We keep hearing the same thing from pallet-rack makers: they weld the end connectors onto their beams by hand, and they can't find enough welders. I want a robot welding cell for rack beams, using arms of our own design. The beams are 80 x 50 mm box section, lying on the 80 side, in lengths of 2,300, 2,438 and 2,743 mm. Each end gets a 180 x 56 x 5 mm connector, welded from above and below. One operator loads several beams at a time by hand, at 0.9 to 1.1 m off the floor, and welding must not wait for him. Nothing may close at full force while his hands can be in there, and losing the air supply must not drop a beam. Connector and torch should come back to the same place within 0.5 mm.

Welding is MAG at about 200 A, with 1.2 mm wire on standard 15 kg spools (280 across, 100 wide, 52 bore). Each arm carries 6 kg on an ISO 9409-1-40-4-M6 face, so that bought torch gear fits. Customers give us three-phase 380 V, air at 6 bar and shielding gas, and they put up the fence and light curtains. The steelwork and fixtures must stay within 4.0 x 4.5 m, not counting the cabinets, welding sources and operator's post. It ships in containers, so every piece must pass a 2.3 m door, and no single lift may exceed 1.5 t.

We expect to sell about 60 cells a year. It's a mid-priced product: buyers compare it with the big robot makers, so cost counts, but a cell that stands still costs them more. We have the usual robot builder's shop with machining, sheet metal, welding, paint and assembly. Outside we can use foundries, moulders, forges, gear cutters, heat treaters, platers, board houses and the normal catalogue suppliers.

# The design

**What the beams ask for**

The seams lie at two places 2.7 m apart, on both faces of the beam. The cell must therefore reach both ends, turn the work over, and let the operator load one batch while another is welded. Masses below are estimates until the first castings are weighed.

**Reaching both ends from one aisle**

1. **Two arms, one for each end.** A single arm midway would need 2.05 m to the outermost seam with the frame turned over (√(1.52² + 1.37²)), or a floor track, and would halve the output. Two arms stand 2,080 apart in an aisle, with a station on each side.

2. **Two turning stations, 1,200 either side of the aisle's middle.** The arms weld at one while the operator loads the other. A single station would stop the arms at every load.

3. **Three beams a frame, at 260 pitch.** With the frame turned over, the outermost seam is 1.56 m from an arm's waist (√(1.52² + 0.345²)). The arm reaches 1.40 m to the wrist centre (165 + 560 + √(155² + 660²)), and the torch adds 0.41 m. A fourth beam outside these would lie 1.77 m away, where the wrist could only point almost straight out.

4. **Beds joined by bolted cross frames.** One welded base 3.4 m wide would not pass the container door. Each arm's cross frame has four feet of its own, so overturning goes to the floor close to the arm.

**Holding a beam that gets turned over**

5. **Frame.** Side tubes of 120 x 60 x 4 turn between a driven headstock and a self-aligning pillow block. With 330 kg spread evenly, they sag 5 x 3,237 N x 3,020³ / (384 x 210,000 x 5.1 million mm⁴) = 1.1 mm at mid-length. That leaves 0.2 mm at the longest beam's seams but 0.6 mm at the shortest's stop end, 550 mm in from the frame's, so paths must be taught with the frame loaded.

6. **Fifteen air clamps a station.** Hand toggles would mean fifteen movements for each load. A 32 mm cylinder gives 480 N. A 30° ramp on the lever's pad meets the beam's top corner: 480 x 40 / (105 cos 30° − 36 sin 30°) = 263 N, or about 230 N down and 130 N against the side stop before friction. One movement seats the beam both ways.

7. **Ends.** Each connector stands on pins, held by two magnets. Air pushers with 40 mm stroke close the stack against fixed stops. Drawn back, they leave 17 mm for loading the longest beam with both connectors (2,770 − 2,743 − 10). The stop row moves to pinned places for the other lengths.

8. **Hands and lost air.** Clamps and pushers first close at 0.9 bar, which is 144 N a pusher (960 x 0.9 / 6). Full pressure comes only with the station's curtain clear and start given. Pilot check valves hold the work if the supply fails.

9. **Welding current.** It would pit the bearings, so 4 mm laminate and bushed bolts insulate the frame at both ends. An 800 A brush on the tail journal takes the return.

**An arm that carries its own wire**

10. **Materials.** Base, turret and lower arm are ductile iron for stiffness. Elbow, forearm and wrist are A356, because their mass loads the shoulder and iron is 2.6 times as heavy.

11. **Spool on the turret, feeder on the elbow.** The feeder stays close to the torch. A full 15.75 kg spool at the elbow would add about 87 N m at J2 (15.75 x 0.56 x 9.81) and take it past its rating.

12. **Torque, axis by axis.**
   - J1: about 80 kg m² with the arm stretched and the motor's rotor counted. The 1,500 N m peak gives 19 rad/s², so 170°/s comes in 0.16 s.
   - J2: (22 x 0.28 + 57 x 0.56 + 15) x 9.81 = 520 N m, against 600 rated.
   - J3: about 15 kg m x 9.81 = 147 N m, against 230.
   - J4 and J5: 6 kg centred 90 mm ahead of the flange asks (6 x 0.2 + 3 x 0.05) x 9.81 = 13 N m, against 22 and 18.
   - J6: 6 kg at 90 mm off its axis asks 5.3 N m, against 5.4.
   - Fixture: 600 N m holds 330 kg with its centre up to 185 mm off the axis. The tubes are centred on it; the rows and beams on top shift the centre by roughly 50 mm.

13. **Drives.** J1 to J3 and the fixtures use bought cycloidal reducers of 121 to 1, whose main bearings are also the joints' bearings. The waist unit sees about 650 N m of static tilting, to be confirmed with its supplier. J4 to J6 use strain wave units for their small size. Belts let the J5 and J6 motors lie back in the forearm. All servos have brakes.

14. **Locating.** Pilots centre the large outputs and diamond pins clock them. Each fixture row stands on one round and one diamond pin, so it goes back to the same place.

**Cables that must turn with the joints**

- The harness lies round the base's column in a rolling U and rises through a tube in the turret.
- A conduit runs through the lower arm. The welding lead lies beside it in free air.
- The J5, J6 and earth leads pass through an 18 mm bore on J4's axis and fill 40% of it.
- Air and signals enter each fixture through its hollow tail shaft, where they only twist.

**Making sixty cells a year**

- *Arm links:* sand castings, machined. 120 of each a year would not repay die-casting tools. They need draft, even walls and 3 mm of stock on machined faces.
- *Beds, pedestals, fixture covers:* laser-cut, bent and welded plate.
- *Frames:* sawn tube, welded. Pads and rails are machined afterwards, since welding moves them.
- *Levers, links, jaws:* laser-cut C45, with pin holes reamed.
- *Motor cups, J4 gearcase and hub, shafts, flanges:* turned.
- *Bought:* servos with their drivers, transformers, safety relays, reducers, bearings, cylinders, valves, feeders, torches, welding sources.

**Order of assembly and service**

1. Weld, machine and paint the steelwork; bolt the cross frames to the beds and level them.
2. Fit the fixture drives, hang the frames, then drive in the dowels and fit the bolts.
3. Build each clamp row on the bench, set it on its pins and screw it down.
4. Build each large drive as a cartridge and bolt it into its housing. Stack base, turret, lower arm and elbow.
5. Build the wrist and forearm on the bench, shim the mitre gears, tension the belts, then mount them.
6. Draw in the cables and connect the cabinets; add feeder, spool and torch. Zero the axes and test the stops.

For service, a clamp row lifts off with its cylinders, and the mitre gears come out in their cartridges.

**Check against the brief**

- Three beam lengths: met, by three pinned stop places, the second and third 305 and 443 mm in from the first.
- Welding does not wait for loading: the layout allows it, but it isn't shown. Each arm's six 80 mm seams must be timed against one operator's unloading, loading and walk round to the other station.
- Connectors from above and below: the frame turns ±180° and the reach suffices. Torch access to every seam is to be tested when paths are taught.
- Loading height: met, 1.02 m to the beam's underside (0.9 to 1.1 asked).
- Floor: met, 4.04 m of 4.5 long and about 3.45 m of 4.0 wide while a fixture turns.
- Container door: met; a station is about 1 m wide and a cross frame 1.6 m, against 2.3.
- Lift under 1.5 t: about 1,050 kg a station, to be weighed.
- ISO face: met for the bolts, dowel hole and 25 mm recess. The rim is 63 mm across, not the standard's 50, so tools must centre in the recess. The flange's front must be turned down to 50, so that gear which centres on the rim fits too, and J6's zero mark, which this takes off, cut anew.
- 6 kg payload: the drives hold it within the 90 mm offsets above; the waist bearing is to be confirmed. J6 has only 2% in hand there, so the torch hose's pull on it has to be added to the sum.
- 0.5 mm repeatability: not shown. The pins leave a connector 0.3 mm of side play; what arm and fixture add must be worked out, then tested.
- About 200 A: met; the leads are sized for 220 A.
- Wire spool, 6 bar air and gas: met; the 51.6 mm hub takes the 52 bore and 100 width, the cylinders' forces are at 6 bar, and each base has a gas union.
- 380 V: met by the welding sources. The arms' controllers, with their transformers, are not part of this design yet. A cabinet for each arm must be added, with its controller, safety relays for the emergency stop, gate and curtains, a 380 to 220 V transformer, and drivers for its six servos and one fixture's.
- No full force near hands: provided by the air circuit, to be tested.
- Lost air supply: held by check valves, to be tested. A burst hose past them still opens its circuit, and then only the pushers or only the clamps hold. Either should do for a beam of about 12 kg, or 118 N (2 mm wall, with connectors): its five clamps press it down with 5 x 230 = 1,150 N, and its pusher grips the two ends with 2 x 0.15 x 960 = 288 N of friction. To be tested by pulling a hose off each circuit while the frame turns.
- Mid price at 60 a year: not costed; the castings and bought parts need quotes first.
- Little standing still: clamp rows and mitre cartridges come out whole, but the time to swap them and the reducers' life are yet to be calculated.

The model below still lacks the controller cabinets and the 50 mm rim, and can't be released until it has both.

Weak spots I accept:
- J2 has only about 13% of its rating in hand.
- The torch hose limits J4 and J6 to half a turn each way, and J3's range narrows with J2 past 40°.
- Other beam sections need their own lever pads.
- The elbow's feeder pads are thick places, so the first casting gets sectioned.
- Laser-cut edges need breaking by hand before painting.

design.py (build123d, millimetres) builds the pieces and their assembly, and ends with product, the parts list, where each made piece names the folder of its shop programs. Its other words: bodies: what moves as one, the first standing still; joins: how the copies of a body hold; joints: a tree, each at 0 in the pose drawn; loops: pins that close a linkage; couples: gears, screws, belts and cables; cables: drawn only; order: each copy with the way it comes from, and how far; show: about six seconds of the product at work; beside: lies by the product; yearly: how many are made in a year; spec: the ratings, loads, sizes and flows of such a product; drives: what moves each axis; tools: tool points with their payload. Part 1 of 6:

FILE: design.py
"""Rack beam welding cell: two six-axis arms in the aisle between two turning fixtures."""

import math
from bisect import bisect
from collections import defaultdict, namedtuple
from functools import cache
from itertools import accumulate

from build123d import *


# ---------------------------------------------------------------- shop standards
PITCH = {3: 0.5, 4: 0.7, 5: 0.8, 6: 1, 8: 1.25, 10: 1.5, 12: 1.75, 16: 2, 20: 1.5, 22: 1.5, 24: 3}  # M20 glands and M22 noses are fine
TAP_DRILL = {3: 2.5, 4: 3.3, 5: 4.2, 6: 5, 8: 6.8, 10: 8.5, 12: 10.2, 16: 14, 20: 18.5, 22: 20.5, 24: 21}
CLEAR = {3: 3.4, 4: 4.5, 5: 5.5, 6: 6.6, 8: 9, 10: 11, 12: 13.5, 16: 17.5}
CAP_HEAD = {3: 5.5, 4: 7, 5: 8.5, 6: 10, 8: 13, 10: 16, 12: 18, 16: 24}  # ISO 4762
HEX_KEY = {3: 2.5, 4: 3, 5: 4, 6: 5, 8: 6, 10: 8, 12: 10, 16: 14}
LEAD = 0.5  # lead-in chamfer on seats and spigots
SLIP, WIDE_SLIP = 0.04, 0.1  # a spigot is this much under its seat; the second where the seat is a large milled one
BOND = 0.03  # play for retaining compound, which holds thin rings without squeezing them
DOWEL_FIT = 0.02  # a hole is this much under a dowel that is pressed in, and over one that slips in
DIAMONDS = {4: (1.6, 2.5), 6: (2.4, 3.6), 8: (3.2, 5.5)}  # half diagonals of the rhombus that a diamond pin's head is ground to
DRAFT, LEAST_DRAFT = 1.5, 1.1
STOCK = 3  # machining stock on castings
DRILL_POINT = 140
MIDDLE = [(0, 0)]
FROM_FLOOR = (Align.CENTER, Align.CENTER, Align.MIN)


def ring(d, count, first=0):
    """Points on a bolt circle."""
    return [(d / 2 * math.cos(a), d / 2 * math.sin(a)) for k in range(count) for a in [math.radians(first + 360 * k / count)]]


def corners(w, h, x=0, y=0):
    return [(x + i * w / 2, y + j * h / 2) for i, j in ((-1, -1), (1, -1), (1, 1), (-1, 1))]


def top(z, x=0, y=0):
    return Plane((x, y, z), (1, 0, 0), (0, 0, 1))


def under(z, x=0, y=0):
    return Plane((x, y, z), (1, 0, 0), (0, 0, -1))


def near(y, x=0, z=0):
    """A face that looks toward -Y; its own x and y are X and Z."""
    return Plane((x, y, z), (1, 0, 0), (0, -1, 0))


def far(y, x=0, z=0):
    """A face that looks toward +Y; its own x and y are X and -Z."""
    return Plane((x, y, z), (1, 0, 0), (0, 1, 0))


def front(x, y=0, z=0):
    """A face that looks toward +X; its own x and y are Y and Z."""
    return Plane((x, y, z), (0, 1, 0), (1, 0, 0))


def rear(x, y=0, z=0):
    """A face that looks toward -X; its own x and y are -Y and Z."""
    return Plane((x, y, z), (0, -1, 0), (-1, 0, 0))


# ---------------------------------------------------------------- machined features
# A feature lies in the face "on", at each point of "at". size is a diameter, a thread, or (length, width, corner radius).
Cut = namedtuple("Cut", "kind on at size depth above core lead", defaults=(0, 0, 0))


def faced(on, size, above=2 * STOCK, at=MIDDLE, core=0):
    return Cut("mill", on, at, size, 0, above, core)


def pocket(on, size, depth, at=MIDDLE, core=0):
    return Cut("mill", on, at, size, depth, 0, core)


def back_faced(on, at, d):
    """Screw seats on the far side of a flange, reached round its rim."""
    return Cut("back face", on, at, d, 2 * STOCK)


def seat(on, d, depth, at=MIDDLE, core=0):
    return Cut("seat", on, at, d, depth, 0, core, LEAD)


def drilled(on, at, d, depth):
    return Cut("drill", on, at, d, depth)


def reamed(on, at, d, depth):
    return Cut("ream", on, at, d, depth, lead=0.3)


def blind(on, at, d, depth):
    return Cut("blind drill", on, at, d, depth)


def doweled(on, at, d, depth):
    return Cut("blind ream", on, at, d, depth, lead=0.3)


def spot_faced(on, at, d):
    """With a long flat drill, where no end mill reaches."""
    return Cut("spot face", on, at, d, 0, 2 * STOCK)


def zero_slot(on, x, depth):
    """A 6 mm key goes into the slots of two links when their axis is at zero."""
    return pocket(on, (24, 6, 2.9), depth, [(x, 0)])


def zero_mark(on):
    """The marks of two wrist links stand in line when their axis is at zero."""
    return blind(on, MIDDLE, 3, 1.2)


def tapped(on, at, m, depth):
    return Cut("tap", on, at, m, depth)


def tapped_through(on, at, m, depth):
    return Cut("tap through", on, at, m, depth)


def drill_depth(cut):
    return cut.depth + 2 * PITCH[cut.size]


def spun(points):
    """A body of revolution about Z from (radius, z) corners."""
    return Solid.revolve(Face(Wire.make_polygon([(r, 0, z) for r, z in points])), 360, Axis.Z)


def cutter(cut):
    if isinstance(cut.size, tuple):
        with BuildSketch(top(-cut.depth)) as outline:
            RectangleRounded(*cut.size)
        return Solid.extrude(outline.sketch.face(), (0, 0, cut.depth + cut.above))
    r = cut.size / 2
    if cut.kind == "tap":
        core, floor = TAP_DRILL[cut.size] / 2, -drill_depth(cut)
        return spun([(0, 0), (r, 0), (r, -cut.depth), (core, -cut.depth), (core, floor), (0, floor - core / math.tan(math.radians(DRILL_POINT / 2)))])
    mouth = [(r + cut.lead, 0), (r, -cut.lead)] if cut.lead else [(r, cut.above)]
    return spun([(0, cut.above), *mouth, (r, -cut.depth), (0, -cut.depth)])


def machine(cuts):
    """Takes these features out of the part that is being built."""
    for cut in cuts:
        tool = cutter(cut)
        with Locations(*[cut.on.location * Pos(x, y) for x, y in cut.at]):
            add(tool, mode=Mode.SUBTRACT)


def threads_of(cuts):
    return [{"male": False, "d": c.size, "pitch": PITCH[c.size], "from": list(c.on.from_local_coords((x, y, 0))), "to": list(c.on.from_local_coords((x, y, -c.depth)))}
            for c in cuts if c.kind.startswith("tap") for x, y in c.at]


# ---------------------------------------------------------------- turned shapes
# Steps are (diameter, z where it ends), from z = start upward. A bore of diameter 0 is solid metal.
Turned = namedtuple("Turned", "start outside inside edge", defaults=(None, LEAD))


def stepped(start, steps, edge, way):
    """(radius, z) corners of the outside (way 1) or the bore (way -1), with every sharp edge chamfered."""
    points, z0 = [], start
    for k, (d, z1) in enumerate(steps):
        r = d / 2
        beside = [steps[i][0] if 0 <= i < len(steps) else None for i in (k - 1, k + 1)]
        low, high = [edge if d and edge and (other is None or way * (d - other) > 2 * edge) else 0 for other in beside]
        points += [(r - way * low, z0), (r, z0 + low)] if low else [(r, z0)]
        points += [(r, z1 - high), (r - way * high, z1)] if high else [(r, z1)]
        z0 = z1
    return points


def contours(shape):
    return stepped(shape.start, shape.outside, shape.edge, 1), stepped(shape.start, shape.inside or [(0, shape.outside[-1][1])], shape.edge, -1)


def turned(shape, on=Plane.XY, mode=Mode.ADD):
    outside, inside = contours(shape)
    with BuildSketch(Plane(on.origin, on.x_dir, -on.y_dir), mode=Mode.PRIVATE) as half:
        Polygon(*outside, *inside[::-1], align=None)
    revolve(half.sketch, Axis(on.origin, on.z_dir), mode=mode)


def rod(on, d, length, at=MIDDLE, mode=Mode.ADD):
    """Cylinders that stand on a face."""
    with Locations(*[on.location * Pos(x, y) for x, y in at]):
        Cylinder(d / 2, length, align=FROM_FLOOR, mode=mode)


def block(on, w, h, length, r=0, at=MIDDLE, mode=Mode.ADD):
    """Blocks that stand on a face, with their upright edges rounded."""
    with BuildSketch(on, mode=Mode.PRIVATE) as plan:
        with Locations(*at):
            RectangleRounded(w, h, r) if r else Rectangle(w, h)
    extrude(plan.sketch, length, dir=on.z_dir, mode=mode)


def outline(points, holes=()):
    """A flat outline from (x, y) or (x, y, corner radius); holes are (diameter or (length, width, radius), points)."""
    with BuildSketch(mode=Mode.PRIVATE) as flat:
        Polygon(*[p[:2] for p in points], align=None)
        for x, y, r in (p for p in points if len(p) == 3):
            fillet(flat.vertices().sort_by_distance((x, y, 0))[0], r)
        for size, at in holes:
            with Locations(*at):
                RectangleRounded(*size, mode=Mode.SUBTRACT) if isinstance(size, tuple) else Circle(size / 2, mode=Mode.SUBTRACT)
    face = flat.sketch.face()
    return face if face.normal_at().Z > 0 else -face


def panel(w, h, r=0, holes=(), x=0, y=0):
    return outline([(*p, r) if r else p for p in corners(w, h, x, y)], holes)


def disc(d, x=0, y=0):
    return Face(Wire.make_circle(d / 2, top(0, x, y)))


def plate(flat, t, cuts=()):
    """A piece cut from plate, lying on z = 0."""
    with BuildPart() as piece:
        extrude(flat, t, dir=(0, 0, 1))
        machine(cuts)
    return piece.part


Tube = namedtuple("Tube", "w h wall length cuts", defaults=((),))  # runs along z from 0


def sawn(tube):
    r = 1.5 * tube.wall
    return plate(Face(panel(tube.w, tube.h, r).outer_wire(), [panel(tube.w - 2 * tube.wall, tube.h - 2 * tube.wall, r - tube.wall).outer_wire()]), tube.length, tube.cuts)


def lathed(shape, cuts=()):
    with BuildPart() as piece:
        turned(shape)
        machine(cuts)
    return piece.part


def bent_section(path, t, r):
    """Sheet bent along its outer corners, which turn left."""
    ways = [(Vector(b) - Vector(a)).normalized() for a, b in zip(path, path[1:])]
    normals = [Vector(-w.Y, w.X) for w in ways]
    inner = [Vector(p) + (a + b) * (t / (1 + a.dot(b))) for p, a, b in zip(path, [normals[0], *normals], [*normals, normals[-1]])]
    bend = lambda points, radius: [points[0], *[(*p, radius) for p in points[1:-1]], points[-1]]
    return outline(bend(path, r + t) + bend([(p.X, p.Y) for p in inner], r)[::-1])


Bent = namedtuple("Bent", "path t r length holes", defaults=((),))  # the path is (x, z); the sheet runs from y = 0


def bent(shape):
    with BuildPart() as piece:
        extrude(near(0) * bent_section(shape.path, shape.t, shape.r), shape.length, dir=(0, 1, 0))
        machine(shape.holes)
    return piece.part


# ---------------------------------------------------------------- cast shapes
def drafted(flat, on, up, down=0, edge=0, draft=DRAFT):
    """A boss that rises from the parting plane both ways with draft; edge rounds its rims."""
    halves = []
    for way, high in ((1, up), (-1, down)):
        if high:
            half = Solid.extrude_taper(flat, (0, 0, high), draft)
            half = half.fillet(edge, half.faces().sort_by(Axis.Z)[-1].edges()) if edge else half
            halves.append(half if way > 0 else half.mirror(Plane.XY))
    return on * (halves[0].fuse(halves[1]) if len(halves) > 1 else halves[0])


def section(x, y0, y1, z0, z1, n, slope):
    """The outline across X at x, widest on the parting z = 0. n: 2 an ellipse, 6 nearly square."""
    y, half, edges = (y0 + y1) / 2, (y1 - y0) / 2, []
    for high in (z1, z0):
        lean = min(slope * abs(high), 0.6 * half)
        turns = [k * math.pi / 400 for k in range(401)]
        rise = [abs(math.sin(t)) ** (2 / n) if 0 < k < 400 else 0 for k, t in enumerate(turns)]
        fine = [Vector(x, y + (half - lean * r) * math.copysign(abs(math.cos(t)) ** (2 / n), math.cos(t)), high * r) for t, r in zip(turns, rise)]
        run = [0, *accumulate((b - a).length for a, b in zip(fine, fine[1:]))]
        spots = [(bisect(run, s := run[-1] * k / 12) - 1, s) for k in range(1, 12)]
        points = [fine[0], *(fine[i] + (fine[i + 1] - fine[i]) * ((s - run[i]) / (run[i + 1] - run[i])) for i, s in spots), fine[-1]]
        ways = [Vector(0, -lean, way * high).normalized() * (run[-1] / 12) for way in (1, -1)]
        edges.append(Edge.make_spline(points, ways, parameters=list(range(13)), scale=False))
    return Wire(edges)


def even(rows, count=14):
    """Rows at even steps, on curves that pass through the given ones and never overshoot them."""
    steps = [b[0] - a[0] for a, b in zip(rows, rows[1:])]
    rates = [[(v - u) / h for u, v in zip(a, b)] for a, b, h in zip(rows, rows[1:], steps)]
    slopes = [rates[0], *([2 * p * q / (p + q) if p * q > 0 else 0 for p, q in zip(a, b)] for a, b in zip(rates, rates[1:])), rates[-1]]
    out = []
    for i in range(count):
        s, k = i * sum(steps) / (count - 1), 0
        while k < len(steps) - 1 and s > steps[k]:
            s, k = s - steps[k], k + 1
        t, h = s / steps[k], steps[k]
        out.append([(1 + 2 * t) * (1 - t) ** 2 * a + t * (1 - t) ** 2 * h * p + t * t * (3 - 2 * t) * b + t * t * (t - 1) * h * q
                    for a, b, p, q in zip(rows[k], rows[k + 1], slopes[k], slopes[k + 1])])
    return out


def lofted(rows, at):
    """A smooth body through rows (x along, y0, y1, z0, z1, n); "at" says where X, Y and Z lie."""
    return Solid.make_loft([at * section(*row, math.tan(math.radians(2 * DRAFT))) for row in even(rows)])


def fused(*bodies):
    with BuildPart(mode=Mode.PRIVATE) as whole:
        for body in bodies:
            add(body)
    return whole.part


def casting(skin, room, cuts):
    with BuildPart() as piece:
        add(skin)
        add(room, mode=Mode.SUBTRACT)
        machine(cuts)
    return piece.part


PARTING = near(0)  # the links' moulds part on the arm's middle plane
UPRIGHT = Plane((0, 0, 0), (0, 0, 1), (0, 1, 0))  # rows (Z, X from, X to, Y from, Y to, n)
LENGTHWISE = Plane((0, 0, 0), (1, 0, 0), (0, -1, 0))  # rows (X, Z from, Z to, -Y from, -Y to, n)


# ================================================================ ARM: axes
# Each link's X points forward, Y along the shoulder's axis and Z up.
SHOULDER_X, SHOULDER_Z = 165, 582
LOWER_ARM = 560
ELBOW_RISE = 155  # J3 to the forearm's axis
WRIST_X = 660  # J3 to the wrist centre
FLANGE_X = 108  # wrist centre to the tool flange
HUB_Y = -110  # the output faces of J2 and J3
ZERO_SLOTS = (102, -81)  # from J2 and from J3, along X; each runs out at its hub's rim, where the key goes in

# ---------------------------------------------------------------- drive sizes
Servo = namedtuple("Servo", "side corner flange spigot pcd screw stator brake encoder shaft shaft_length")
SERVO_110 = Servo(110, 146, 12, 95, 130, 8, 120, 160, 190, 19, 40)
SERVO_80 = Servo(80, 104, 8, 70, 90, 5, 90, 125, 150, 19, 40)
SERVO_40 = Servo(40, 53, 5, 30, 45, 3, 52, 80, 98, 8, 25)
SERVO_SPIGOT = 2.5

# Cycloidal units with their motor cups: z runs from the output face toward the motor.
Cycloid = namedtuple("Cycloid", "od nose output spigot flange_from flange_to end seat motor_face cup pcd screw out_pcd out_screw out_count servo")
BIG = Cycloid(190, 160, 140, 140, 24, 44, 62, 54, 98, 156, 175, 8, 110, 12, 8, SERVO_110)
SMALL = Cycloid(145, 118, 100, 100, 20, 36, 56, 44, 92, 116, 131, 6, 70, 10, 6, SERVO_80)
CYCLOID_RATIO = 121
CASE_SCREWS = 12
PILOT = 6  # depth of an output's pilot recess
OUTPUT_PIN_IN = 12  # the pilot centres an output, and a diamond pin, pressed this deep into the link, clocks it

# Strain wave units: z runs from the flange's back toward the output.
Wave = namedtuple("Wave", "od flange pcd screw count body depth nose face output out_pcd out_screw out_count")
WAVE_20 = Wave(95, 8, 84, 3, 8, 74, 25.5, 14, 19, 62, 46, 4, 8)
WAVE_17 = Wave(79, 7, 71, 4, 6, 63, 2, 16, 24, 42, 26, 4, 6)
WAVE_14 = Wave(64, 6, 56, 3, 6, 46, 14, 12, 16, 30, 17, 3, 6)


def case_holes(unit):
    return ring(unit.pcd, CASE_SCREWS, 15)


def output_holes(unit):
    return ring(unit.out_pcd, unit.out_count, 180 / unit.out_count)


def output_dowel(unit):
    return [(unit.out_pcd / 2, 0)]


def output_pin_seat(on, unit):
    return doweled(on, output_dowel(unit), 8 - DOWEL_FIT, OUTPUT_PIN_IN + 1)


def flange_holes(wave):
    return ring(wave.pcd, wave.count, 180 / wave.count)


def servo_holes(servo):
    return ring(servo.pcd, 4, 45)


def cup_seat(on, unit, depth):
    """The bore and bolt circle that take a cycloidal drive."""
    return [seat(on, unit.cup, depth, core=unit.cup - 16), tapped(on, case_holes(unit), unit.screw, 2 * unit.screw + 2)]


# ================================================================ ARM: base
FOOT, FOOT_T, FOOT_BOLTS = 360, 22, corners(300, 300)
FOOT_DOWELS = [(163, -108), (163, 108)]
BASE_D, BASE_TOP, BASE_WALL = 352, 240, 7.5
BOX_W, BOX_TOP, BOX_X = 232, 210, -277
BOX_WINDOW, BOX_WINDOW_Z = (190, 164), 106
BOX_SCREWS = [(x, y) for x in (-104, 104) for y in (-88, 0, 88)]
TURRET_FLOOR = 244
WAIST_Z = TURRET_FLOOR - BIG.seat  # J1's output face
BOSS_D, BOSS_UNDER, COLUMN_WALL, FLOOR_T = 168, 156, 9, 18  # J1's output stands on a hollow column, which a full floor joins to the wall
LINTEL_Z, DRAIN_Z = 150, 104  # the way from the box into the ring-shaped cable room, and the grease drain's port in the column
TUBE_X, TUBE_D, TUBE_BORE, TUBE_UNDER = -130, 50, 44, 232  # the turret's cable guide tube
GUIDE_ANGLE, GUIDE_GAUGE = 229, 30  # where the harness is held to the floor
GUIDE_PLACE = Rot(0, 0, GUIDE_ANGLE) * Pos(-TUBE_X, 0, FLOOR_T) * Rot(0, 0, 90)
GUIDE_SCREWS = [(-22, k * GUIDE_GAUGE / 2) for k in (-1, 1)]
WAIST_STOP_X, WAIST_STOP_Z, WAIST_STOP_W, BUFFER = -200, 226, 28, (20, 8)  # the turret's dog meets a buffer on this lug at 171 degrees either way
LEAN = math.tan(math.radians(DRAFT))
BUFFER_FACES = [Plane((WAIST_STOP_X, k * WAIST_STOP_W / 2, WAIST_STOP_Z), (1, 0, 0), (0, k, LEAN)) for k in (-1, 1)]
BOX_LEAN = math.tan(math.radians(LEAST_DRAFT))  # the connector face stays as cast
BOX_FACE = Plane((BOX_X, 0, BOX_WINDOW_Z), (0, -1, 0), (-1, 0, -BOX_LEAN))
BASE_DRAINS, JACK_HOLES = ring(56, 3, 60), corners(216, 326)  # they also hold the casting on the mill
BASE_HOLES = [tapped_through(under(BOSS_UNDER - STOCK), BASE_DRAINS, 8, WAIST_Z + PILOT - BOSS_UNDER + 2 * STOCK), tapped_through(top(FOOT_T), JACK_HOLES, 8, FOOT_T + STOCK),
              tapped(BOX_FACE, BOX_SCREWS, 5, 11), *[tapped(face, MIDDLE, 6, 9) for face in BUFFER_FACES]]
BASE_CUTS = [
    faced(under(0), (FOOT + 30, FOOT + 30, 12)), faced(under(0, BOX_X + 45), (110, BOX_W + 20, 12)),
    spot_faced(under(BOSS_UNDER), output_holes(BIG) + MIDDLE, 22), reamed(under(0), FOOT_DOWELS, 12 + DOWEL_FIT, FOOT_T),
    tapped_through(Plane(GUIDE_PLACE * under(-FLOOR_T).location), GUIDE_SCREWS, 6, FLOOR_T),
    faced(top(BASE_TOP), (BASE_D + 60, BASE_D + 4, 12), at=[(-28, 0)]), pocket(top(BASE_TOP), (52, 6, 2.9), 4, [(WAIST_STOP_X - 2, 0)]),  # the zero key's slot
    faced(top(WAIST_Z + PILOT), BOSS_D + 10), seat(top(WAIST_Z + PILOT), BIG.output, PILOT), drilled(top(WAIST_Z), output_holes(BIG), CLEAR[BIG.out_screw], WAIST_Z - BOSS_UNDER),
    output_pin_seat(top(WAIST_Z), BIG), tapped_through(top(WAIST_Z), MIDDLE, 12, WAIST_Z - BOSS_UNDER),
    faced(top(FOOT_T - 2), 34, at=FOOT_BOLTS), drilled(under(0), FOOT_BOLTS, CLEAR[16], FOOT_T)]


@cache
def base_skin():
    parting, height = top(-STOCK), BASE_TOP + 2 * STOCK
    box = panel(170, BOX_W, 6, x=BOX_X - 20 + 85)
    return fused(drafted(panel(FOOT, FOOT, 16), parting, FOOT_T + STOCK, edge=4),
                 drafted(disc(BASE_D), parting, height),
                 drafted(box, parting, BOX_TOP + STOCK, edge=5),
                 drafted(panel(80, WAIST_STOP_W + 2 * (WAIST_STOP_Z + STOCK) * LEAN, 9, x=WAIST_STOP_X + 12), parting, height))


@cache
def base_room():
    inner, column, boss_top = BASE_D / 2 - BASE_WALL, BOSS_D / 2, WAIST_Z + PILOT + STOCK
    hollow = column - COLUMN_WALL
    with BuildPart() as room:
        block(rear(-120, 0, BOX_WINDOW_Z), *BOX_WINDOW, -BOX_X - 120 + 20, 12)
        block(rear(-120, 0, BOX_WINDOW_Z - 1), BOX_W - 28, BOX_TOP - 24, -BOX_X - 120 - 18, 12)
        add(drafted(panel(46, BOX_W + 30, x=BOX_X + (BOX_WINDOW_Z + STOCK) * BOX_LEAN - 23), top(-STOCK), BOX_TOP + 14, draft=LEAST_DRAFT))
        rod(top(LINTEL_Z), BASE_D - 8, BASE_TOP - LINTEL_Z, mode=Mode.SUBTRACT)
        add(spun([(column + 12, FLOOR_T), (inner - 6, FLOOR_T), (inner - 1, FLOOR_T + 5), (inner - 6.5, BASE_TOP + STOCK), (inner - 12, BASE_TOP + 40), (0, BASE_TOP + 40),
                  (0, boss_top), (column, boss_top), (column + 2, FLOOR_T + 14)]))
        add(spun([(0, -40), (hollow, -40), (hollow + 3, -STOCK), (hollow, BOSS_UNDER - STOCK - 7), (hollow - 7, BOSS_UNDER - STOCK), (0, BOSS_UNDER - STOCK)]))
        rod(rear(0, 0, DRAIN_Z), 24, column + 10)
    return room.part


def make_base():
    return casting(base_skin(), base_room(), BASE_HOLES + BASE_CUTS)


# ================================================================ ARM: turret
TURRET_D, TURRET_RIM = 378, 263
TURRET_ROWS = [(252, -166, 174, -126, 126, 2.8), (300, -161, 172, -108, 108, 3.3), (345, -148, 176, -98, 98, 4), (410, -86, 194, -92, 92, 4.5),
               (465, -20, 226, -88, 88, 4.5), (525, 44, 248, -84, 72, 4.5), (590, 84, 246, -76, 50, 4.5)]
TURRET_ROOM_ROWS = [(274, -152, 163, -107, 107, 3), (300, -150, 163, -99, 99, 3.3), (345, -135, 167, -89, 89, 4), (410, -73, 184, -83, 83, 4.5), (460, -12, 212, -79, 79, 4.5)]
TOWER_X, TOWER_W, TOWER_TOP, TOWER_SIDE = -142, 104, 385, 64
SHOULDER_D, SHOULDER_FACE, SHOULDER_BACK = 220, -92, 54
WELL_X, WELL_W, WELL_SIDE = -16, 146, 72  # the opening over the J1 motor
JUNCTION, JUNCTION_Y, JUNCTION_DEEP, JUNCTION_WALL, JUNCTION_TILT = 120, -108, 78, 5, 37
JUNCTION_X, JUNCTION_Z = 33, 374
JUNCTION_SCREWS = corners(98, 98)
BLOCK_X, HARNESS_BLOCK = -4, (52, 84, 52)
HARNESS_SCREWS = [(BLOCK_X, -48), (BLOCK_X, 48)]
JUNCTION_FACE = Plane(near(JUNCTION_Y, JUNCTION_X, JUNCTION_Z).location * Rot(0, 0, JUNCTION_TILT))
# An arm is lifted by both eyes, on two upright 8 mm ropes from a spreader, with no spool on it, J2 at -24 degrees and J3 at 0.
# Its centre of mass then lies 55 under the line between the eyes, which carry 80 and 118 kg along their shanks, and the ropes pass clear of the elbow
EYE_X, EYE_Y, EYE_Z = 2, 84, 498
HIGH_EYE = top(636, 48, -87)  # on the shoulder, behind the lower arm
WELL_RIM = [(-118, 372), (-22, 468)]  # the straight rims of the opening run from the tower to the side bosses
SIDE_BOSS = top(472, EYE_X, -EYE_Y)
TOWER_RECESS, TOWER_PLUG = near(-TOWER_SIDE, -168, 322), [(0, -4)]
TURRET_EARTH = [(-48.5, -14)]  # in the junction box
TURRET_LUG = JUNCTION_FACE.location * Pos(*TURRET_EARTH[0])
POST_Y, POST_X = 124, -50
POST_BOLTS = [(-85, 305), (-15, 305), (-50, 365)]
NOSE_X, NOSE_Z, DOG_SCREWS = 192, 289, [(0, -15), (0, 15)]
SHOULDER_SEAT = near(HUB_Y + BIG.seat, SHOULDER_X, SHOULDER_Z)
POST_FACE, POST_HOLES = far(POST_Y), [(x, -z) for x, z in POST_BOLTS]
LOCK_HOLES = [(0, -168), (0, 168), (-120, -118), (-120, 118)]  # for the transport locks; they also hold the casting on the mill
TURRET_HOLES = [drilled(top(TURRET_RIM + 6), LOCK_HOLES, 9, TURRET_RIM + 12 - TURRET_FLOOR), tapped(SIDE_BOSS, MIDDLE, 8, 14)]
TURRET_CUTS = [
    faced(under(TURRET_FLOOR), TURRET_D + 30, core=130), *cup_seat(under(TURRET_FLOOR), BIG, 32),
    seat(under(TURRET_FLOOR), TUBE_D, 34, [(TUBE_X, 0)]), zero_slot(under(TURRET_FLOOR), -TURRET_D / 2, 5),
    faced(near(SHOULDER_FACE, SHOULDER_X, SHOULDER_Z), SHOULDER_D + 6, 10, core=130),
    pocket(near(SHOULDER_FACE, SHOULDER_X, SHOULDER_Z), BIG.od + 3, HUB_Y + BIG.seat - SHOULDER_FACE, core=130), *cup_seat(SHOULDER_SEAT, BIG, 32),
    zero_slot(near(SHOULDER_FACE, SHOULDER_X, SHOULDER_Z), ZERO_SLOTS[0], 6),
    faced(JUNCTION_FACE, (JUNCTION + 12, JUNCTION + 12, 11), 12), tapped(JUNCTION_FACE, JUNCTION_SCREWS, 5, 12), tapped(JUNCTION_FACE, HARNESS_SCREWS, 4, 9),
    tapped(JUNCTION_FACE, TURRET_EARTH, 5, 8), pocket(TOWER_RECESS, (36, 58, 7), 3), tapped_through(TOWER_RECESS.offset(-3), TOWER_PLUG, 6, 12),
    faced(POST_FACE, 36, at=POST_HOLES), tapped(POST_FACE, POST_HOLES, 10, 16),
    faced(top(EYE_Z), (60, 44, 11), at=[(EYE_X - 2, EYE_Y)]), tapped(top(EYE_Z), [(EYE_X, EYE_Y)], 10, 20),
    faced(HIGH_EYE, 44), tapped(HIGH_EYE, MIDDLE, 10, 20),
    faced(front(NOSE_X, 0, NOSE_Z), (52, 74, 11)), tapped(front(NOSE_X, 0, NOSE_Z), DOG_SCREWS, 12, 17)]


def junction_square(side, r):
    return Pos(JUNCTION_X, JUNCTION_Z) * Rot(0, 0, JUNCTION_TILT) * panel(side, side, r)


@cache
def turret_skin():
    r = TURRET_D / 2
    rim = spun([(0, 230), (r, 230), (r, TURRET_RIM - 4), (r - 3, TURRET_RIM), (r - 10, TURRET_RIM + 2), (60, TURRET_RIM + 12), (0, TURRET_RIM + 12)])
    rim &= drafted(panel(500, 100, y=TURRET_FLOOR - 5.5 + 50), PARTING, 200, 200, draft=LEAST_DRAFT)
    return fused(lofted(TURRET_ROWS, UPRIGHT), rim,
                 drafted(disc(SHOULDER_D, SHOULDER_X, SHOULDER_Z), PARTING, STOCK - SHOULDER_FACE, SHOULDER_BACK, 3),
                 drafted(panel(TOWER_W, TOWER_TOP - 250, 16, x=TOWER_X, y=(TOWER_TOP + 250) / 2), PARTING, TOWER_SIDE, TOWER_SIDE, 10),
                 drafted(junction_square(JUNCTION + 8, 12), PARTING, STOCK - JUNCTION_Y),
                 drafted(panel(52, 90, 8, x=EYE_X, y=EYE_Z + STOCK + 1 - 45), PARTING, 0, EYE_Y + 15, 4),
                 drafted(panel(50, 70, 8, x=EYE_X, y=SIDE_BOSS.origin.Z + 1 - 35), PARTING, 98, 0, 4),
                 drafted(outline([(30, 606, 16), (60, 552, 6), (84, 552, 6), *[(x, HIGH_EYE.origin.Z + STOCK + 2, 6) for x in (84, 30)]]), PARTING, 101, 24, 2),
                 drafted(outline([*[(x + 24, z - 24, 6) for x, z in WELL_RIM], *[(x, z, 6) for x, z in WELL_RIM[::-1]]]), PARTING, 88, 88, 3),
                 drafted(panel(30, 24, 5, x=SHOULDER_X, y=SHOULDER_Z + SHOULDER_D / 2 - 5), PARTING, 86, 0, 3),
                 drafted(panel(52, 70, 5, x=NOSE_X + STOCK - 26, y=NOSE_Z), PARTING, 22, 22, 4),
                 *[drafted(disc(34, x, z), PARTING, 0, POST_Y + STOCK) for x, z in POST_BOLTS])


@cache
def turret_room():
    shoulder = near(0, SHOULDER_X, SHOULDER_Z)
    waist = spun([(0, 205), (70, 208), (BIG.cup / 2 - STOCK, 230), (BIG.cup / 2 - STOCK, 290), (0, 290)])
    return fused(lofted(TURRET_ROOM_ROWS, UPRIGHT), waist,
                 drafted(panel(WELL_W, 250, 10, x=WELL_X, y=425), PARTING, WELL_SIDE, WELL_SIDE, 8),
                 drafted(panel(TOWER_W - 18, 104, 10, x=TOWER_X, y=324), PARTING, TOWER_SIDE - 11, TOWER_SIDE - 11, 6),
                 shoulder * spun([(0, 125), (70, 125), (BIG.cup / 2 - STOCK, 95), (BIG.cup / 2 - STOCK, 26), (SHOULDER_D / 2 - 11, 26),
                                  (SHOULDER_D / 2 - 11, -30), (SHOULDER_D / 2 - 14, -SHOULDER_BACK), (SHOULDER_D / 2 - 20, -125), (0, -125)]),
                 drafted(junction_square(JUNCTION - 36, 20), PARTING, 140),
                 drafted(panel(90, 70, 12, x=140, y=472), PARTING, 20, 56),
                 drafted(panel(170, 90, 20, x=122, y=480), PARTING, 72, 44) - drafted(disc(BIG.od + 14, SHOULDER_X, SHOULDER_Z), near(-26), 60))


def make_turret():
    return casting(turret_skin(), turret_room(), TURRET_HOLES + TURRET_CUTS)


# ================================================================ ARM: lower arm
ARM_INNER, ARM_OUTER, ARM_WALL = HUB_Y + PILOT, -184, 5.5
ARM_MIDDLE = (ARM_INNER + ARM_OUTER) / 2
ARM_HUBS = ((0, 210, BIG), (LOWER_ARM, 168, SMALL))  # height, diameter, drive
ARM_WIDTHS = (144, 120)
ARM_WINDOWS = ((0, 156, 128, 56, 10), (LOWER_ARM, 104, LOWER_ARM - 120, 36, 15))  # the round end's height and diameter; the tip's height, width and corner radius
ARM_WEBS = (18, 28)  # under the output screws' heads
HUB_RELIEF, HUB_RELIEF_Y, HUB_FLOOR = 50, HUB_Y - 6, HUB_Y - ARM_WEBS[0] - 2
ZERO_PAD = (30, 26)  # fills the hub's rounded rim, so that the zero slot has full flanks
ARM_EARTH = near(HUB_Y - ARM_WEBS[0], 0, 86)
ARM_LUG = ARM_EARTH.location * Rot(0, 0, 180)
ARM_DRAINS = [(x, z) for z, _, _ in ARM_HUBS for x in (-14, 14)]  # they also hold the casting on the mill
ARM_HOLES = [tapped_through(near(HUB_FLOOR), ARM_DRAINS, 8, HUB_RELIEF_Y - HUB_FLOOR)]
LOWER_ARM_CUTS = [cut for (z, d, unit), web, slot in zip(ARM_HUBS, ARM_WEBS, ZERO_SLOTS) for cut in (
    faced(far(ARM_INNER, 0, z), d - 20, STOCK + 1, core=HUB_RELIEF - 4), seat(far(ARM_INNER, 0, z), unit.output, PILOT, core=HUB_RELIEF - 4),
    faced(near(HUB_Y - web, 0, z), CAP_HEAD[unit.out_screw] + 4, STOCK, output_holes(unit)),
    drilled(far(HUB_Y, 0, z), output_holes(unit), CLEAR[unit.out_screw], web + 2), output_pin_seat(far(HUB_Y, 0, z), unit),
    zero_slot(far(ARM_INNER, 0, z), slot, 14))] + [faced(ARM_EARTH, (16, 28, 7), STOCK, [(0, -6)]), tapped(ARM_EARTH, MIDDLE, 5, 8)]


def arm_outline(inset):
    with BuildSketch(mode=Mode.PRIVATE) as plan:
        for z, d, _ in ARM_HUBS:
            with Locations((0, z)):
                Circle(d / 2 - inset)
        low, high = [w / 2 - inset for w in ARM_WIDTHS]
        Polygon((-low, 0), (low, 0), (high, LOWER_ARM), (-high, LOWER_ARM), align=None)
        fillet(plan.vertices().filter_by(lambda v: 10 < v.Y < LOWER_ARM - 10), 130 + inset)
    return plan.sketch.face()


def teardrop(z, d, tip_z, tip_w, r):
    """A circle on the Y axis, and its tangents to a blunt tip."""
    toward, x, y = math.copysign(1, tip_z - z), tip_w / 2 - r, abs(tip_z - z) - r
    lean = math.atan2(y, x) - math.acos((d / 2 - r) / math.hypot(x, y))
    corner = (lean + math.pi / 2) / 2
    a, b, c, e = [(toward * (u + radius * math.cos(turn)), z + toward * (v + radius * math.sin(turn))) for u, v, radius, turn in ((0, 0, d / 2, lean), (x, y, r, lean), (x, y, r, corner), (x, y, r, math.pi / 2))]
    a2, b2, c2, e2 = [(-u, v) for u, v in (a, b, c, e)]
    return Face(Wire([Edge.make_line(a, b), Edge.make_three_point_arc(b, c, e), Edge.make_line(e, e2), Edge.make_three_point_arc(e2, c2, b2), Edge.make_line(b2, a2),
                      Edge.make_three_point_arc(a2, (0, z - toward * d / 2), a)]))


@cache
def lower_arm_skin():
    half = ARM_MIDDLE - ARM_OUTER
    reliefs = [drafted(disc(HUB_RELIEF, 0, z), near(ARM_INNER + STOCK), ARM_INNER + STOCK - HUB_RELIEF_Y, edge=3, draft=6) for z, _, _ in ARM_HUBS]
    return casting(fused(drafted(arm_outline(0), near(ARM_MIDDLE), half, half - 2, 10),
                         *[drafted(disc(d - 28, 0, z), near(ARM_MIDDLE), 0, half + STOCK) for z, d, _ in ARM_HUBS],
                         *[drafted(panel(*ZERO_PAD, 4, x=math.copysign(d / 2 + 3 - ZERO_PAD[0] / 2, slot), y=z), near(ARM_MIDDLE), 0, half - 1) for (z, d, _), slot in zip(ARM_HUBS, ZERO_SLOTS)]), reliefs, [])


@cache
def lower_arm_room():
    half = ARM_MIDDLE - ARM_OUTER - ARM_WALL
    shank = outline([(-52, 112, 20), (52, 112, 20), (42, LOWER_ARM - 92, 20), (-42, LOWER_ARM - 92, 20)])
    with BuildPart() as room:
        add(drafted(arm_outline(ARM_WALL), near(ARM_MIDDLE), half, HUB_FLOOR - ARM_MIDDLE, 5))
        add(drafted(shank, near(ARM_MIDDLE), 0, half - 2, 8))
        add([drafted(teardrop(*window), near(ARM_MIDDLE), 70) for window in ARM_WINDOWS])
        rod(near(HUB_Y, 0, LOWER_ARM), 24, ARM_WEBS[1] + 2, output_holes(SMALL), Mode.SUBTRACT)
    return room.part


def make_lower_arm():
    return casting(lower_arm_skin(), lower_arm_room(), ARM_HOLES + LOWER_ARM_CUTS)


# ================================================================ ARM: elbow
BARREL = [(-165, 63), (-150, 66), (30, 69), (120, 77), (180, 77)]  # X, radius
BARREL_REAR, BARREL_FRONT = BARREL[0][0], BARREL[-1][0]
BARREL_BORE, REAR_BORE = 124, 96
BARREL_SCREWS, REAR_SCREWS = ring(139, 6, 30), ring(111, 4, 45)
ELBOW_HUB_D, ELBOW_FACE, ELBOW_BACK = 176, -96, 14
NECK_ROWS = [(10, -80, 84, -84, 9, 5), (60, -66, 112, -82, 11, 4.5), (100, -62, 142, -76, 30, 4), (150, -66, 160, -58, 52, 3.5)]
NECK_ROOM_ROWS = [(30, -64, 86, -74, 2, 5), (60, -57, 103, -73, 3, 4.5), (100, -53, 130, -67, 21, 4), (125, -54, 136, -55, 32, 3.7)]
BARREL_FLATS = 149  # for the mill's jaws
SIDE_BOX_X, SIDE_BOX_Z, SIDE_BOX, SIDE_BOX_Y = 100, 152, (92, 146), -92
GLAND_PLATE_T, GLAND_PLATE_SCREWS = 4, [(126, 208), (74, 164)]  # the conduit flange's four screws hold it too
SIDE_BOX_FACE = SIDE_BOX_Y + GLAND_PLATE_T
CONDUIT_AT, CONDUIT_BORE, CONDUIT_SCREWS = (99, 122), 44, corners(52, 52)
BARREL_PADS, BARREL_PADS_OUT = [(-112, 152), (-24, 152)], (71, 72.5)
ELBOW_EARTH = rear(BARREL_REAR + 14, 0, ELBOW_RISE - 35)  # on a boss behind the rear cap
LEAD_GLANDS = [(84, 196), (116, 176)]
GLAND_WINDOW = Plane(near(SIDE_BOX_FACE, SIDE_BOX_X, 186).location * Rot(0, 0, -32))  # behind both glands
FEEDER_Z, FEEDER_PADS, FEEDER_GAUGE = 236, (-70, 130), 56
FEEDER_BOLTS = [(x, side * FEEDER_GAUGE / 2) for x in FEEDER_PADS for side in (-1, 1)]
J4_AXIS = front(0, 0, ELBOW_RISE)
ELBOW_SEAT = near(HUB_Y + SMALL.seat)
ELBOW_CUTS = [
    faced(near(ELBOW_FACE), ELBOW_HUB_D + 4, core=90), pocket(near(ELBOW_FACE), SMALL.od + 3, HUB_Y + SMALL.seat - ELBOW_FACE, core=90),
    *cup_seat(ELBOW_SEAT, SMALL, 28), zero_slot(near(ELBOW_FACE), ZERO_SLOTS[1], 6),
    faced(near(SIDE_BOX_FACE, SIDE_BOX_X, SIDE_BOX_Z), (SIDE_BOX[0] + 6, SIDE_BOX[1] + 6, 11)),
    pocket(near(SIDE_BOX_FACE, *CONDUIT_AT), CONDUIT_BORE, 9), tapped_through(near(SIDE_BOX_FACE, *CONDUIT_AT), CONDUIT_SCREWS, 4, 8),
    pocket(GLAND_WINDOW, (66, 28, 13), 9), tapped_through(near(SIDE_BOX_FACE), GLAND_PLATE_SCREWS, 4, 8),
    faced(J4_AXIS.offset(BARREL_FRONT), 190, 8, core=100), seat(J4_AXIS.offset(BARREL_FRONT), BARREL_BORE, 26, core=108),
    tapped(J4_AXIS.offset(BARREL_FRONT), BARREL_SCREWS, 6, 14),
    faced(rear(BARREL_REAR, 0, ELBOW_RISE), 140, 8, core=80), tapped(rear(BARREL_REAR, 0, ELBOW_RISE), REAR_SCREWS, 4, 9), faced(ELBOW_EARTH, 24), tapped(ELBOW_EARTH, MIDDLE, 5, 8),
    faced(top(FEEDER_Z), (40, 100, 11), at=[(x, 0) for x in FEEDER_PADS]), tapped(top(FEEDER_Z), FEEDER_BOLTS, 6, 11)]


@cache
def elbow_skin():
    ends = [(BARREL_REAR - STOCK - 2, 0), (BARREL_REAR - STOCK + 1, BARREL[0][1]), *BARREL[1:-1], (BARREL_FRONT + STOCK - 1, BARREL[-1][1]), (BARREL_FRONT + STOCK + 2, 0)]
    return fused(J4_AXIS * spun([(r, x) for x, r in ends]) & Box(600, BARREL_FLATS, 600), lofted(NECK_ROWS, UPRIGHT),
                 drafted(disc(ELBOW_HUB_D), PARTING, STOCK - ELBOW_FACE, ELBOW_BACK, 3),
                 drafted(panel(*SIDE_BOX, 14, x=SIDE_BOX_X, y=SIDE_BOX_Z), PARTING, STOCK - SIDE_BOX_FACE, 0, 3),
                 *[drafted(panel(20, 20, 4, [], *at), PARTING, out, 0, 1.5) for at, out in zip(BARREL_PADS, BARREL_PADS_OUT)],
                 *[drafted(panel(30, 50, 5, x=x, y=FEEDER_Z + STOCK - 25), PARTING, 42, 42, 3) for x in FEEDER_PADS])


@cache
def elbow_room():
    mouth = BARREL_BORE / 2 - STOCK
    bore = [(BARREL_REAR - 40, 0), (BARREL_REAR - 36, REAR_BORE / 2), (BARREL_REAR + 16, REAR_BORE / 2), (BARREL_REAR + 28, 59), (30, 62), (115, 67),
            (BARREL_FRONT - 34, 67), (BARREL_FRONT - 24, mouth), (BARREL_FRONT + 36, mouth), (BARREL_FRONT + 40, 0)]
    cup = SMALL.cup / 2 - STOCK
    boss = drafted(panel(20, 42, 3, x=ELBOW_EARTH.origin.X - STOCK + 10, y=ELBOW_EARTH.origin.Z - 14), PARTING, 7, 7, 2)
    return fused(J4_AXIS * spun([(r, x) for x, r in bore]) - boss,
                 PARTING * spun([(0, 130), (cup - 5, 130), (cup, 100), (cup, 40), (ELBOW_HUB_D / 2 - 10, 40), (ELBOW_HUB_D / 2 - 9, 0), (ELBOW_HUB_D / 2 - 14, -45), (0, -45)]),
                 drafted(panel(SIDE_BOX[0] - 14, SIDE_BOX[1] - 20, 8, x=SIDE_BOX_X, y=SIDE_BOX_Z), near(-45), -45 - SIDE_BOX_Y - 12),
                 lofted(NECK_ROOM_ROWS, UPRIGHT) - drafted(disc(SMALL.od + 16), near(-40), 60))


def make_elbow():
    return casting(elbow_skin(), elbow_room(), ELBOW_CUTS)


# ================================================================ ARM: forearm (X from J3, on the J4 axis)
ROOT_X, ROOT_T, ROOT_D, ROOT_PILOT = 226, 14, 154, 70
ROOT_SCREWS, ROOT_RIB = ring(132, 8, 22.5), 10
FOREARM_H, FOREARM_SIDE, FOREARM_FROM = 112, 47, 276
ROOT_ROWS = [(236, -58, 58, -58, 58, 2.2), (256, -52, 52, -51, 51, 2.8), (276, -52, 52, -46, 46, 4), (310, -53, 53, -43, 43, 5)]
FORK_FROM, FORK_HALF = WRIST_X - 82, 37
WINDOW_FROM, WINDOW_TO, WINDOW_H = 312, 566, 76
MOTOR_PLATE, MOTOR_PLATE_T, MOTOR_PLATE_SCREWS = (56, 94), 4, corners(36, 84)
BELT_PITCH, PULLEY_TEETH, BELT_W = 3, 24, 9
J5_BELT_TEETH, J6_BELT_TEETH = 125, 175
J5_MOTOR_X, J6_MOTOR_X = [WRIST_X - (teeth - PULLEY_TEETH) * BELT_PITCH / 2 for teeth in (J5_BELT_TEETH, J6_BELT_TEETH)]
COVER_SCREWS = [(296, 0), *[(x, z) for x in (385, 470, 590) for z in (-46, 46)]]
# The J5 reducer alone locates the wrist along its axis. The cheek bearing's outer ring slides in its seat, on a wave washer
CHEEK_BEARING, CHEEK_BEARING_FROM, CHEEK_FLOAT = (50, 65, 7), 41, 1.5
WAVE_WASHER = (58, 64.5, CHEEK_FLOAT)  # as fitted; its waves are left off
J5_SIDE, J6_SIDE = far(FOREARM_SIDE), near(-FOREARM_SIDE)
J5_SEAT, J6_SEAT = far(FOREARM_SIDE, WRIST_X), near(-FOREARM_SIDE, WRIST_X)
FOREARM_EARTH = [(300, -20)]  # under the J5 cover
FOREARM_LUG = J5_SIDE.location * Pos(*FOREARM_EARTH[0]) * Rot(0, 0, -90)
SIDE_LENGTH = WRIST_X + FOREARM_H / 2 - FOREARM_FROM
FOREARM_CUTS = [
    *[cut for side, motor_x in ((J5_SIDE, J5_MOTOR_X), (J6_SIDE, J6_MOTOR_X)) for cut in (
        faced(side, (SIDE_LENGTH + 10, FOREARM_H + 10, 11), at=[(FOREARM_FROM + SIDE_LENGTH / 2, 0)]),
        tapped(side, COVER_SCREWS, 4, 7), tapped(side, [(motor_x + x, z) for x, z in MOTOR_PLATE_SCREWS], 4, 7.5))],
    seat(J5_SEAT, WAVE_17.body, FOREARM_SIDE - FORK_HALF + 1), tapped_through(J5_SEAT, flange_holes(WAVE_17), WAVE_17.screw, FOREARM_SIDE - FORK_HALF),
    pocket(J6_SEAT, WAVE_WASHER[0], FOREARM_SIDE - FORK_HALF + 1), seat(J6_SEAT, CHEEK_BEARING[1] + BOND, FOREARM_SIDE - CHEEK_BEARING_FROM + CHEEK_FLOAT, core=WAVE_WASHER[0]),
    tapped(J5_SIDE, FOREARM_EARTH, 5, 8), faced(rear(ROOT_X), ROOT_D + 8, 8, core=40), seat(rear(ROOT_X), ROOT_PILOT, 4, core=56),
    back_faced(rear(ROOT_X + ROOT_T), ring(ROOT_D + 14, 8, 22.5), 50), drilled(rear(ROOT_X), ROOT_SCREWS, CLEAR[6], ROOT_T)]
FOREARM_MARK = zero_mark(front(WRIST_X + FOREARM_H / 2 - 1, FORK_HALF + 5))

@cache
def forearm_skin():
    r, end = FOREARM_H / 2, WRIST_X + FOREARM_H / 2
    side = outline([(FOREARM_FROM, -r, 30), (end, -r, r - 0.5), (end, r, r - 0.5), (FOREARM_FROM, r, 30)])
    flange = drafted(panel(ROOT_T + 8, 200, x=ROOT_X + ROOT_T / 2), PARTING, 100, 100, draft=LEAST_DRAFT) & front(ROOT_X) * Cylinder(ROOT_D / 2, 60)
    slope = front(0) * spun([(0, ROOT_X + 8), (ROOT_D / 2 - 2, ROOT_X + 8), (ROOT_D / 2 - 2, ROOT_X + 20), (FOREARM_SIDE - 3, FOREARM_FROM - 4), (0, FOREARM_FROM - 4)])
    side_ribs = drafted(panel(60, ROOT_RIB + 3, x=ROOT_X + 30), PARTING, 80, 80) & slope
    keel = outline([(x, -k * z) for k in (1, -1) for x, z in ((ROOT_X + 8, ROOT_D / 2 - 2), (ROOT_X + 22, ROOT_D / 2 - 2), (FOREARM_FROM + 24, 48))[::k]])
    return fused(drafted(side, PARTING, FOREARM_SIDE + STOCK, FOREARM_SIDE + STOCK), lofted(ROOT_ROWS, LENGTHWISE), flange, side_ribs, drafted(keel, PARTING, ROOT_RIB / 2, ROOT_RIB / 2, 2))


@cache
def forearm_room():
    length, x = WINDOW_TO - WINDOW_FROM, (WINDOW_FROM + WINDOW_TO) / 2
    return fused(drafted(panel(length, WINDOW_H, 14, x=x), PARTING, FOREARM_SIDE + 30, FOREARM_SIDE + 30),
                 drafted(panel(length + 6, FOREARM_H - 15, 12, x=x), PARTING, FOREARM_SIDE - 13, FOREARM_SIDE - 13, 5),
                 front(0) * spun([(0, ROOT_X - 40), (30, ROOT_X - 38), (32, ROOT_X + 8), (43, ROOT_X + 22), (31, WINDOW_FROM + 10), (0, WINDOW_FROM + 10)]))


@cache
def fork_room():
    return drafted(panel(180, FOREARM_H + 50, 10, x=FORK_FROM + 90), PARTING, FORK_HALF, FORK_HALF, 6)


def make_forearm():
    return casting(forearm_skin(), [forearm_room(), fork_room()], [*FOREARM_CUTS, FOREARM_MARK])


# ================================================================ ARM: wrist body (origin at the wrist centre)
WRIST_D, WRIST_SIDE, NOSE_D, NOSE_END, J6_FLANGE_X = 78, 34, 72, 100, 80
WRIST_BORE, WRIST_WEB, TRUNNION_FROM, SLEEVE_D = 34, 9, 28, 33
J5_OUTPUT_Y = FOREARM_SIDE + WAVE_17.flange - WAVE_17.face
# Each mitre gear comes out with its cartridge, which two jacking screws draw. A shim under each cartridge, picked from 0.3 to 0.7, sets the mesh
SHIM_T, TRUNNION_FLANGE = 0.5, CHEEK_BEARING_FROM + CHEEK_BEARING[2]
TRUNNION_TO = TRUNNION_FLANGE + 3
SLEEVE_FLANGE = TRUNNION_TO - 4
TRUNNION_SINK, SLEEVE_SEAT = WRIST_SIDE - TRUNNION_FROM + SHIM_T, SLEEVE_FLANGE - SHIM_T
TRUNNION_SCREWS, TRUNNION_JACKS = ring(42, 4, 45), ring(42, 2)
SLEEVE_SCREWS, SLEEVE_JACKS = ring(39, 4, 45), ring(39, 2)
WRIST_CUTS = [
    faced(far(WRIST_SIDE), 94), seat(far(WRIST_SIDE), WAVE_17.output, WRIST_SIDE - J5_OUTPUT_Y),
    faced(near(-WRIST_SIDE), 94), seat(near(-WRIST_SIDE), CHEEK_BEARING[0], TRUNNION_SINK),
    pocket(near(TRUNNION_SINK - WRIST_SIDE), WRIST_BORE, WRIST_SIDE - TRUNNION_SINK + J5_OUTPUT_Y - WRIST_WEB),
    tapped(near(TRUNNION_SINK - WRIST_SIDE), TRUNNION_SCREWS, 4, 9.5), drilled(far(J5_OUTPUT_Y), output_holes(WAVE_17), CLEAR[4], WRIST_WEB),
    faced(front(NOSE_END), NOSE_D + 6, 8), pocket(front(NOSE_END), WAVE_14.od + 1, NOSE_END - J6_FLANGE_X),
    seat(front(J6_FLANGE_X), WAVE_14.body, J6_FLANGE_X - SLEEVE_SEAT), seat(front(SLEEVE_SEAT), SLEEVE_D, SLEEVE_SEAT - 2),
    tapped(front(J6_FLANGE_X), flange_holes(WAVE_14), WAVE_14.screw, 8)]
WRIST_PLUG = rear(-WRIST_D / 2)  # grease for the mitre gears
WRIST_HOLES = [tapped(WRIST_PLUG, MIDDLE, 6, 8), drilled(WRIST_PLUG, MIDDLE, 3, (WRIST_D - WRIST_BORE) / 2 + 1), zero_mark(far(NOSE_D / 2, NOSE_END - 4)),
               tapped(front(SLEEVE_SEAT), SLEEVE_SCREWS, 3, 9)]


@cache
def wrist_skin():
    nose = spun([(0, 0), (NOSE_D / 2 - 5, 0), (NOSE_D / 2 - 3, 48), (NOSE_D / 2 - 3, 70), (NOSE_D / 2, 76), (NOSE_D / 2, NOSE_END + STOCK - 1), (0, NOSE_END + STOCK + 2)])
    return fused(drafted(disc(WRIST_D), PARTING, WRIST_SIDE + STOCK, WRIST_SIDE + STOCK), front(0) * nose)


@cache
def wrist_room():
    r = WRIST_BORE / 2 - STOCK
    return fused(drafted(disc(2 * r), PARTING, WRIST_SIDE + 25, 17),
                 front(0) * spun([(0, 0), (r - 1, 0), (r - 1, SLEEVE_SEAT + STOCK), (r + 5, SLEEVE_SEAT + STOCK + 4), (r + 5, J6_FLANGE_X + 4), (r + 14, J6_FLANGE_X + 8), (r + 14, NOSE_END + 30), (0, NOSE_END + 32)]))


def make_wrist_body():
    return casting(wrist_skin(), wrist_room(), WRIST_CUTS + WRIST_HOLES)


# ================================================================ STANDARD PARTS
def hexagon(on, flats, length, mode=Mode.ADD):
    with BuildSketch(on, mode=Mode.PRIVATE) as plan:
        RegularPolygon(flats / 2, 6, major_radius=False)
    extrude(plan.sketch, length, dir=on.z_dir, mode=mode)


def shank(m, length):
    tip = min(0.6, 0.12 * m)
    return [(0, -length), (m / 2 - tip, -length), (m / 2, tip - length), (m / 2, 0)]


@cache
def make_cap_screw(m, length):
    """ISO 4762."""
    r = CAP_HEAD[m] / 2
    with BuildPart() as screw:
        add(spun([*shank(m, length), (r, 0), (r, 0.9 * m), (r - 0.1 * m, m), (0, m)]))
        hexagon(under(m), HEX_KEY[m], 0.55 * m, Mode.SUBTRACT)
    return screw.part


@cache
def make_button_screw(m, length):
    """ISO 7380."""
    r, high = {5: 4.75, 6: 5.25}[m], 0.55 * m
    with BuildPart() as screw:
        add(spun([*shank(m, length), (r, 0), (r, 0.15 * high), (0.9 * r, 0.4 * high), (0.4 * r, high), (0, high)]))
        hexagon(under(high), m - 2, 0.6 * high, Mode.SUBTRACT)
    return screw.part


@cache
def make_set_screw(m, length):
    """ISO 4026."""
    with BuildPart() as screw:
        add(spun([*shank(m, length), (0, 0)]))
        hexagon(under(0), m / 2, 0.4 * length, Mode.SUBTRACT)
    return screw.part


@cache
def make_hex_bolt(m, length):
    """ISO 4017."""
    with BuildPart() as bolt:
        add(spun([*shank(m, length), (0, 0)]))
        hexagon(top(0), 1.5 * m, 0.625 * m)
    return bolt.part


@cache
def make_nut(m, flats, high):
    with BuildPart() as nut:
        hexagon(top(0), flats, high)
        rod(top(0), m, high, mode=Mode.SUBTRACT)
    return nut.part


@cache
def make_dowel(d, length):
    """ISO 2338."""
    return lathed(Turned(0, [(d, length)], edge=d / 10))


@cache
def make_ring(bore, od, width):
    """A bearing ring, seal or washer that stands on z = 0."""
    return lathed(Turned(0, [(od, width)], [(bore, width)], 0.3))


@cache
def make_o_ring(bore, cord):
    with BuildPart() as o_ring:
        Torus((bore + cord) / 2, cord / 2)
    return o_ring.part


@cache
def make_bush(bore, od, length, flange, t):
    """The flange lies on z = 0, and the sleeve points down."""
    return lathed(Turned(-length, [(od, 0), (flange, t)], [(bore, t)], 0.3))


@cache
def make_lip_seal(bore, od, width):
    """The grease side is z = 0."""
    with BuildPart() as seal:
        add(spun([(bore / 2, 0.5), (bore / 2 + 2.5, 0.5), (bore / 2 + 2.5, width - 1.5), (od / 2 - 1.5, width - 1.5), (od / 2 - 1.5, 0), (od / 2 + 0.1, 0),
                  (od / 2 + 0.1, width), (bore / 2 + 1, width), (bore / 2, 2)]))
    return seal.part


@cache
def make_fitting(m, thread, flats, d, high, bore):
    """A gland, union or nipple: thread below z = 0, hexagon and nose above."""
    with BuildPart() as fitting:
        rod(under(0), m, thread)
        hexagon(top(0), flats, 0.3 * high)
        turned(Turned(0.3 * high, [(d, high)], edge=d / 8))
        rod(top(-thread), bore, thread + high, mode=Mode.SUBTRACT)
    return fitting.part


Terminal = namedtuple("Terminal", "screw palm barrel length")
EARTH_LUG, WELDING_LUG = Terminal(5, 1, 4, 16), Terminal(10, 2, 16, 40)


@cache
def make_terminal(lug):
    """A crimped ring terminal; its lead leaves toward +y."""
    with BuildPart() as terminal:
        extrude(panel(2 * lug.screw, 3 * lug.screw, lug.screw - 0.5, [(CLEAR[lug.screw], MIDDLE)], y=lug.screw / 2), lug.palm)
        rod(far(1.5 * lug.screw, 0, lug.barrel / 2), lug.barrel, lug.length - 1.5 * lug.screw)
    return terminal.part


@cache
def make_eye_bolt():
    """DIN 580 M10."""
    with BuildPart() as eye:
        add(spun([*shank(10, 17), (12.5, 0), (12.5, 3), (8, 9), (0, 9)]))
        with Locations(near(0, 0, 24)):
            Torus(17.5, 5)
    return eye.part


def key_on(z, length):
    """A parallel key on the +x side of a wrist shaft."""
    block(front(SMALL_SHAFT / 2 - KEY_SEAT, 0, z), SMALL_KEY, length, SMALL_KEY, SMALL_KEY / 2 - 0.05)


def keyway(z, length):
    block(top(z), KEYWAY_TO, SMALL_KEY, length, at=[(KEYWAY_TO / 2, 0)], mode=Mode.SUBTRACT)


PARALLEL_KEY_B = 3  # width
PARALLEL_KEY_H = 3  # height
PARALLEL_KEY_L = 10  # length over the round ends
PARALLEL_KEY_CHAMFER = 0.2  # chamfer of the long edges


def make_parallel_key_key():
    with BuildPart() as key:
        with BuildSketch():
            SlotOverall(PARALLEL_KEY_L, PARALLEL_KEY_B)
        extrude(amount=PARALLEL_KEY_H)
        chamfer(key.faces().sort_by(Axis.Z)[0].edges() + key.faces().sort_by(Axis.Z)[-1].edges(), PARALLEL_KEY_CHAMFER)
    return key.part


def make_buffer():
    with BuildPart() as buffer:
        turned(Turned(0, [BUFFER], edge=1))
        add(spun([*shank(6, 6), (0, 0)]))
    return buffer.part


# ================================================================ DRIVES
SEAL = (30, 47, 7)
SMALL_SHAFT, SMALL_KEY, KEY_L, KEY_SEAT, KEYWAY_TO = 8, 3, 10, 1.8, 5.4  # the 100 W servo's 3 x 3 key, on all the wrist's shafts
KEY_W, KEY_PROUD = 6, 2.5  # DIN 6885 on a 19 shaft
SOCKET_BACK = 0.17  # of a servo's side, from the end of its stator or encoder


def socket_at(servo, end):
    """The middle of a servo's power or encoder socket."""
    return Vector(-0.56 * servo.side, 0, end - SOCKET_BACK * servo.side)


def socket(servo, end):
    size = 0.2 * servo.side
    block(rear(-0.3 * servo.side, 0, socket_at(servo, end).Z), size, size, 0.35 * servo.side, size / 5)
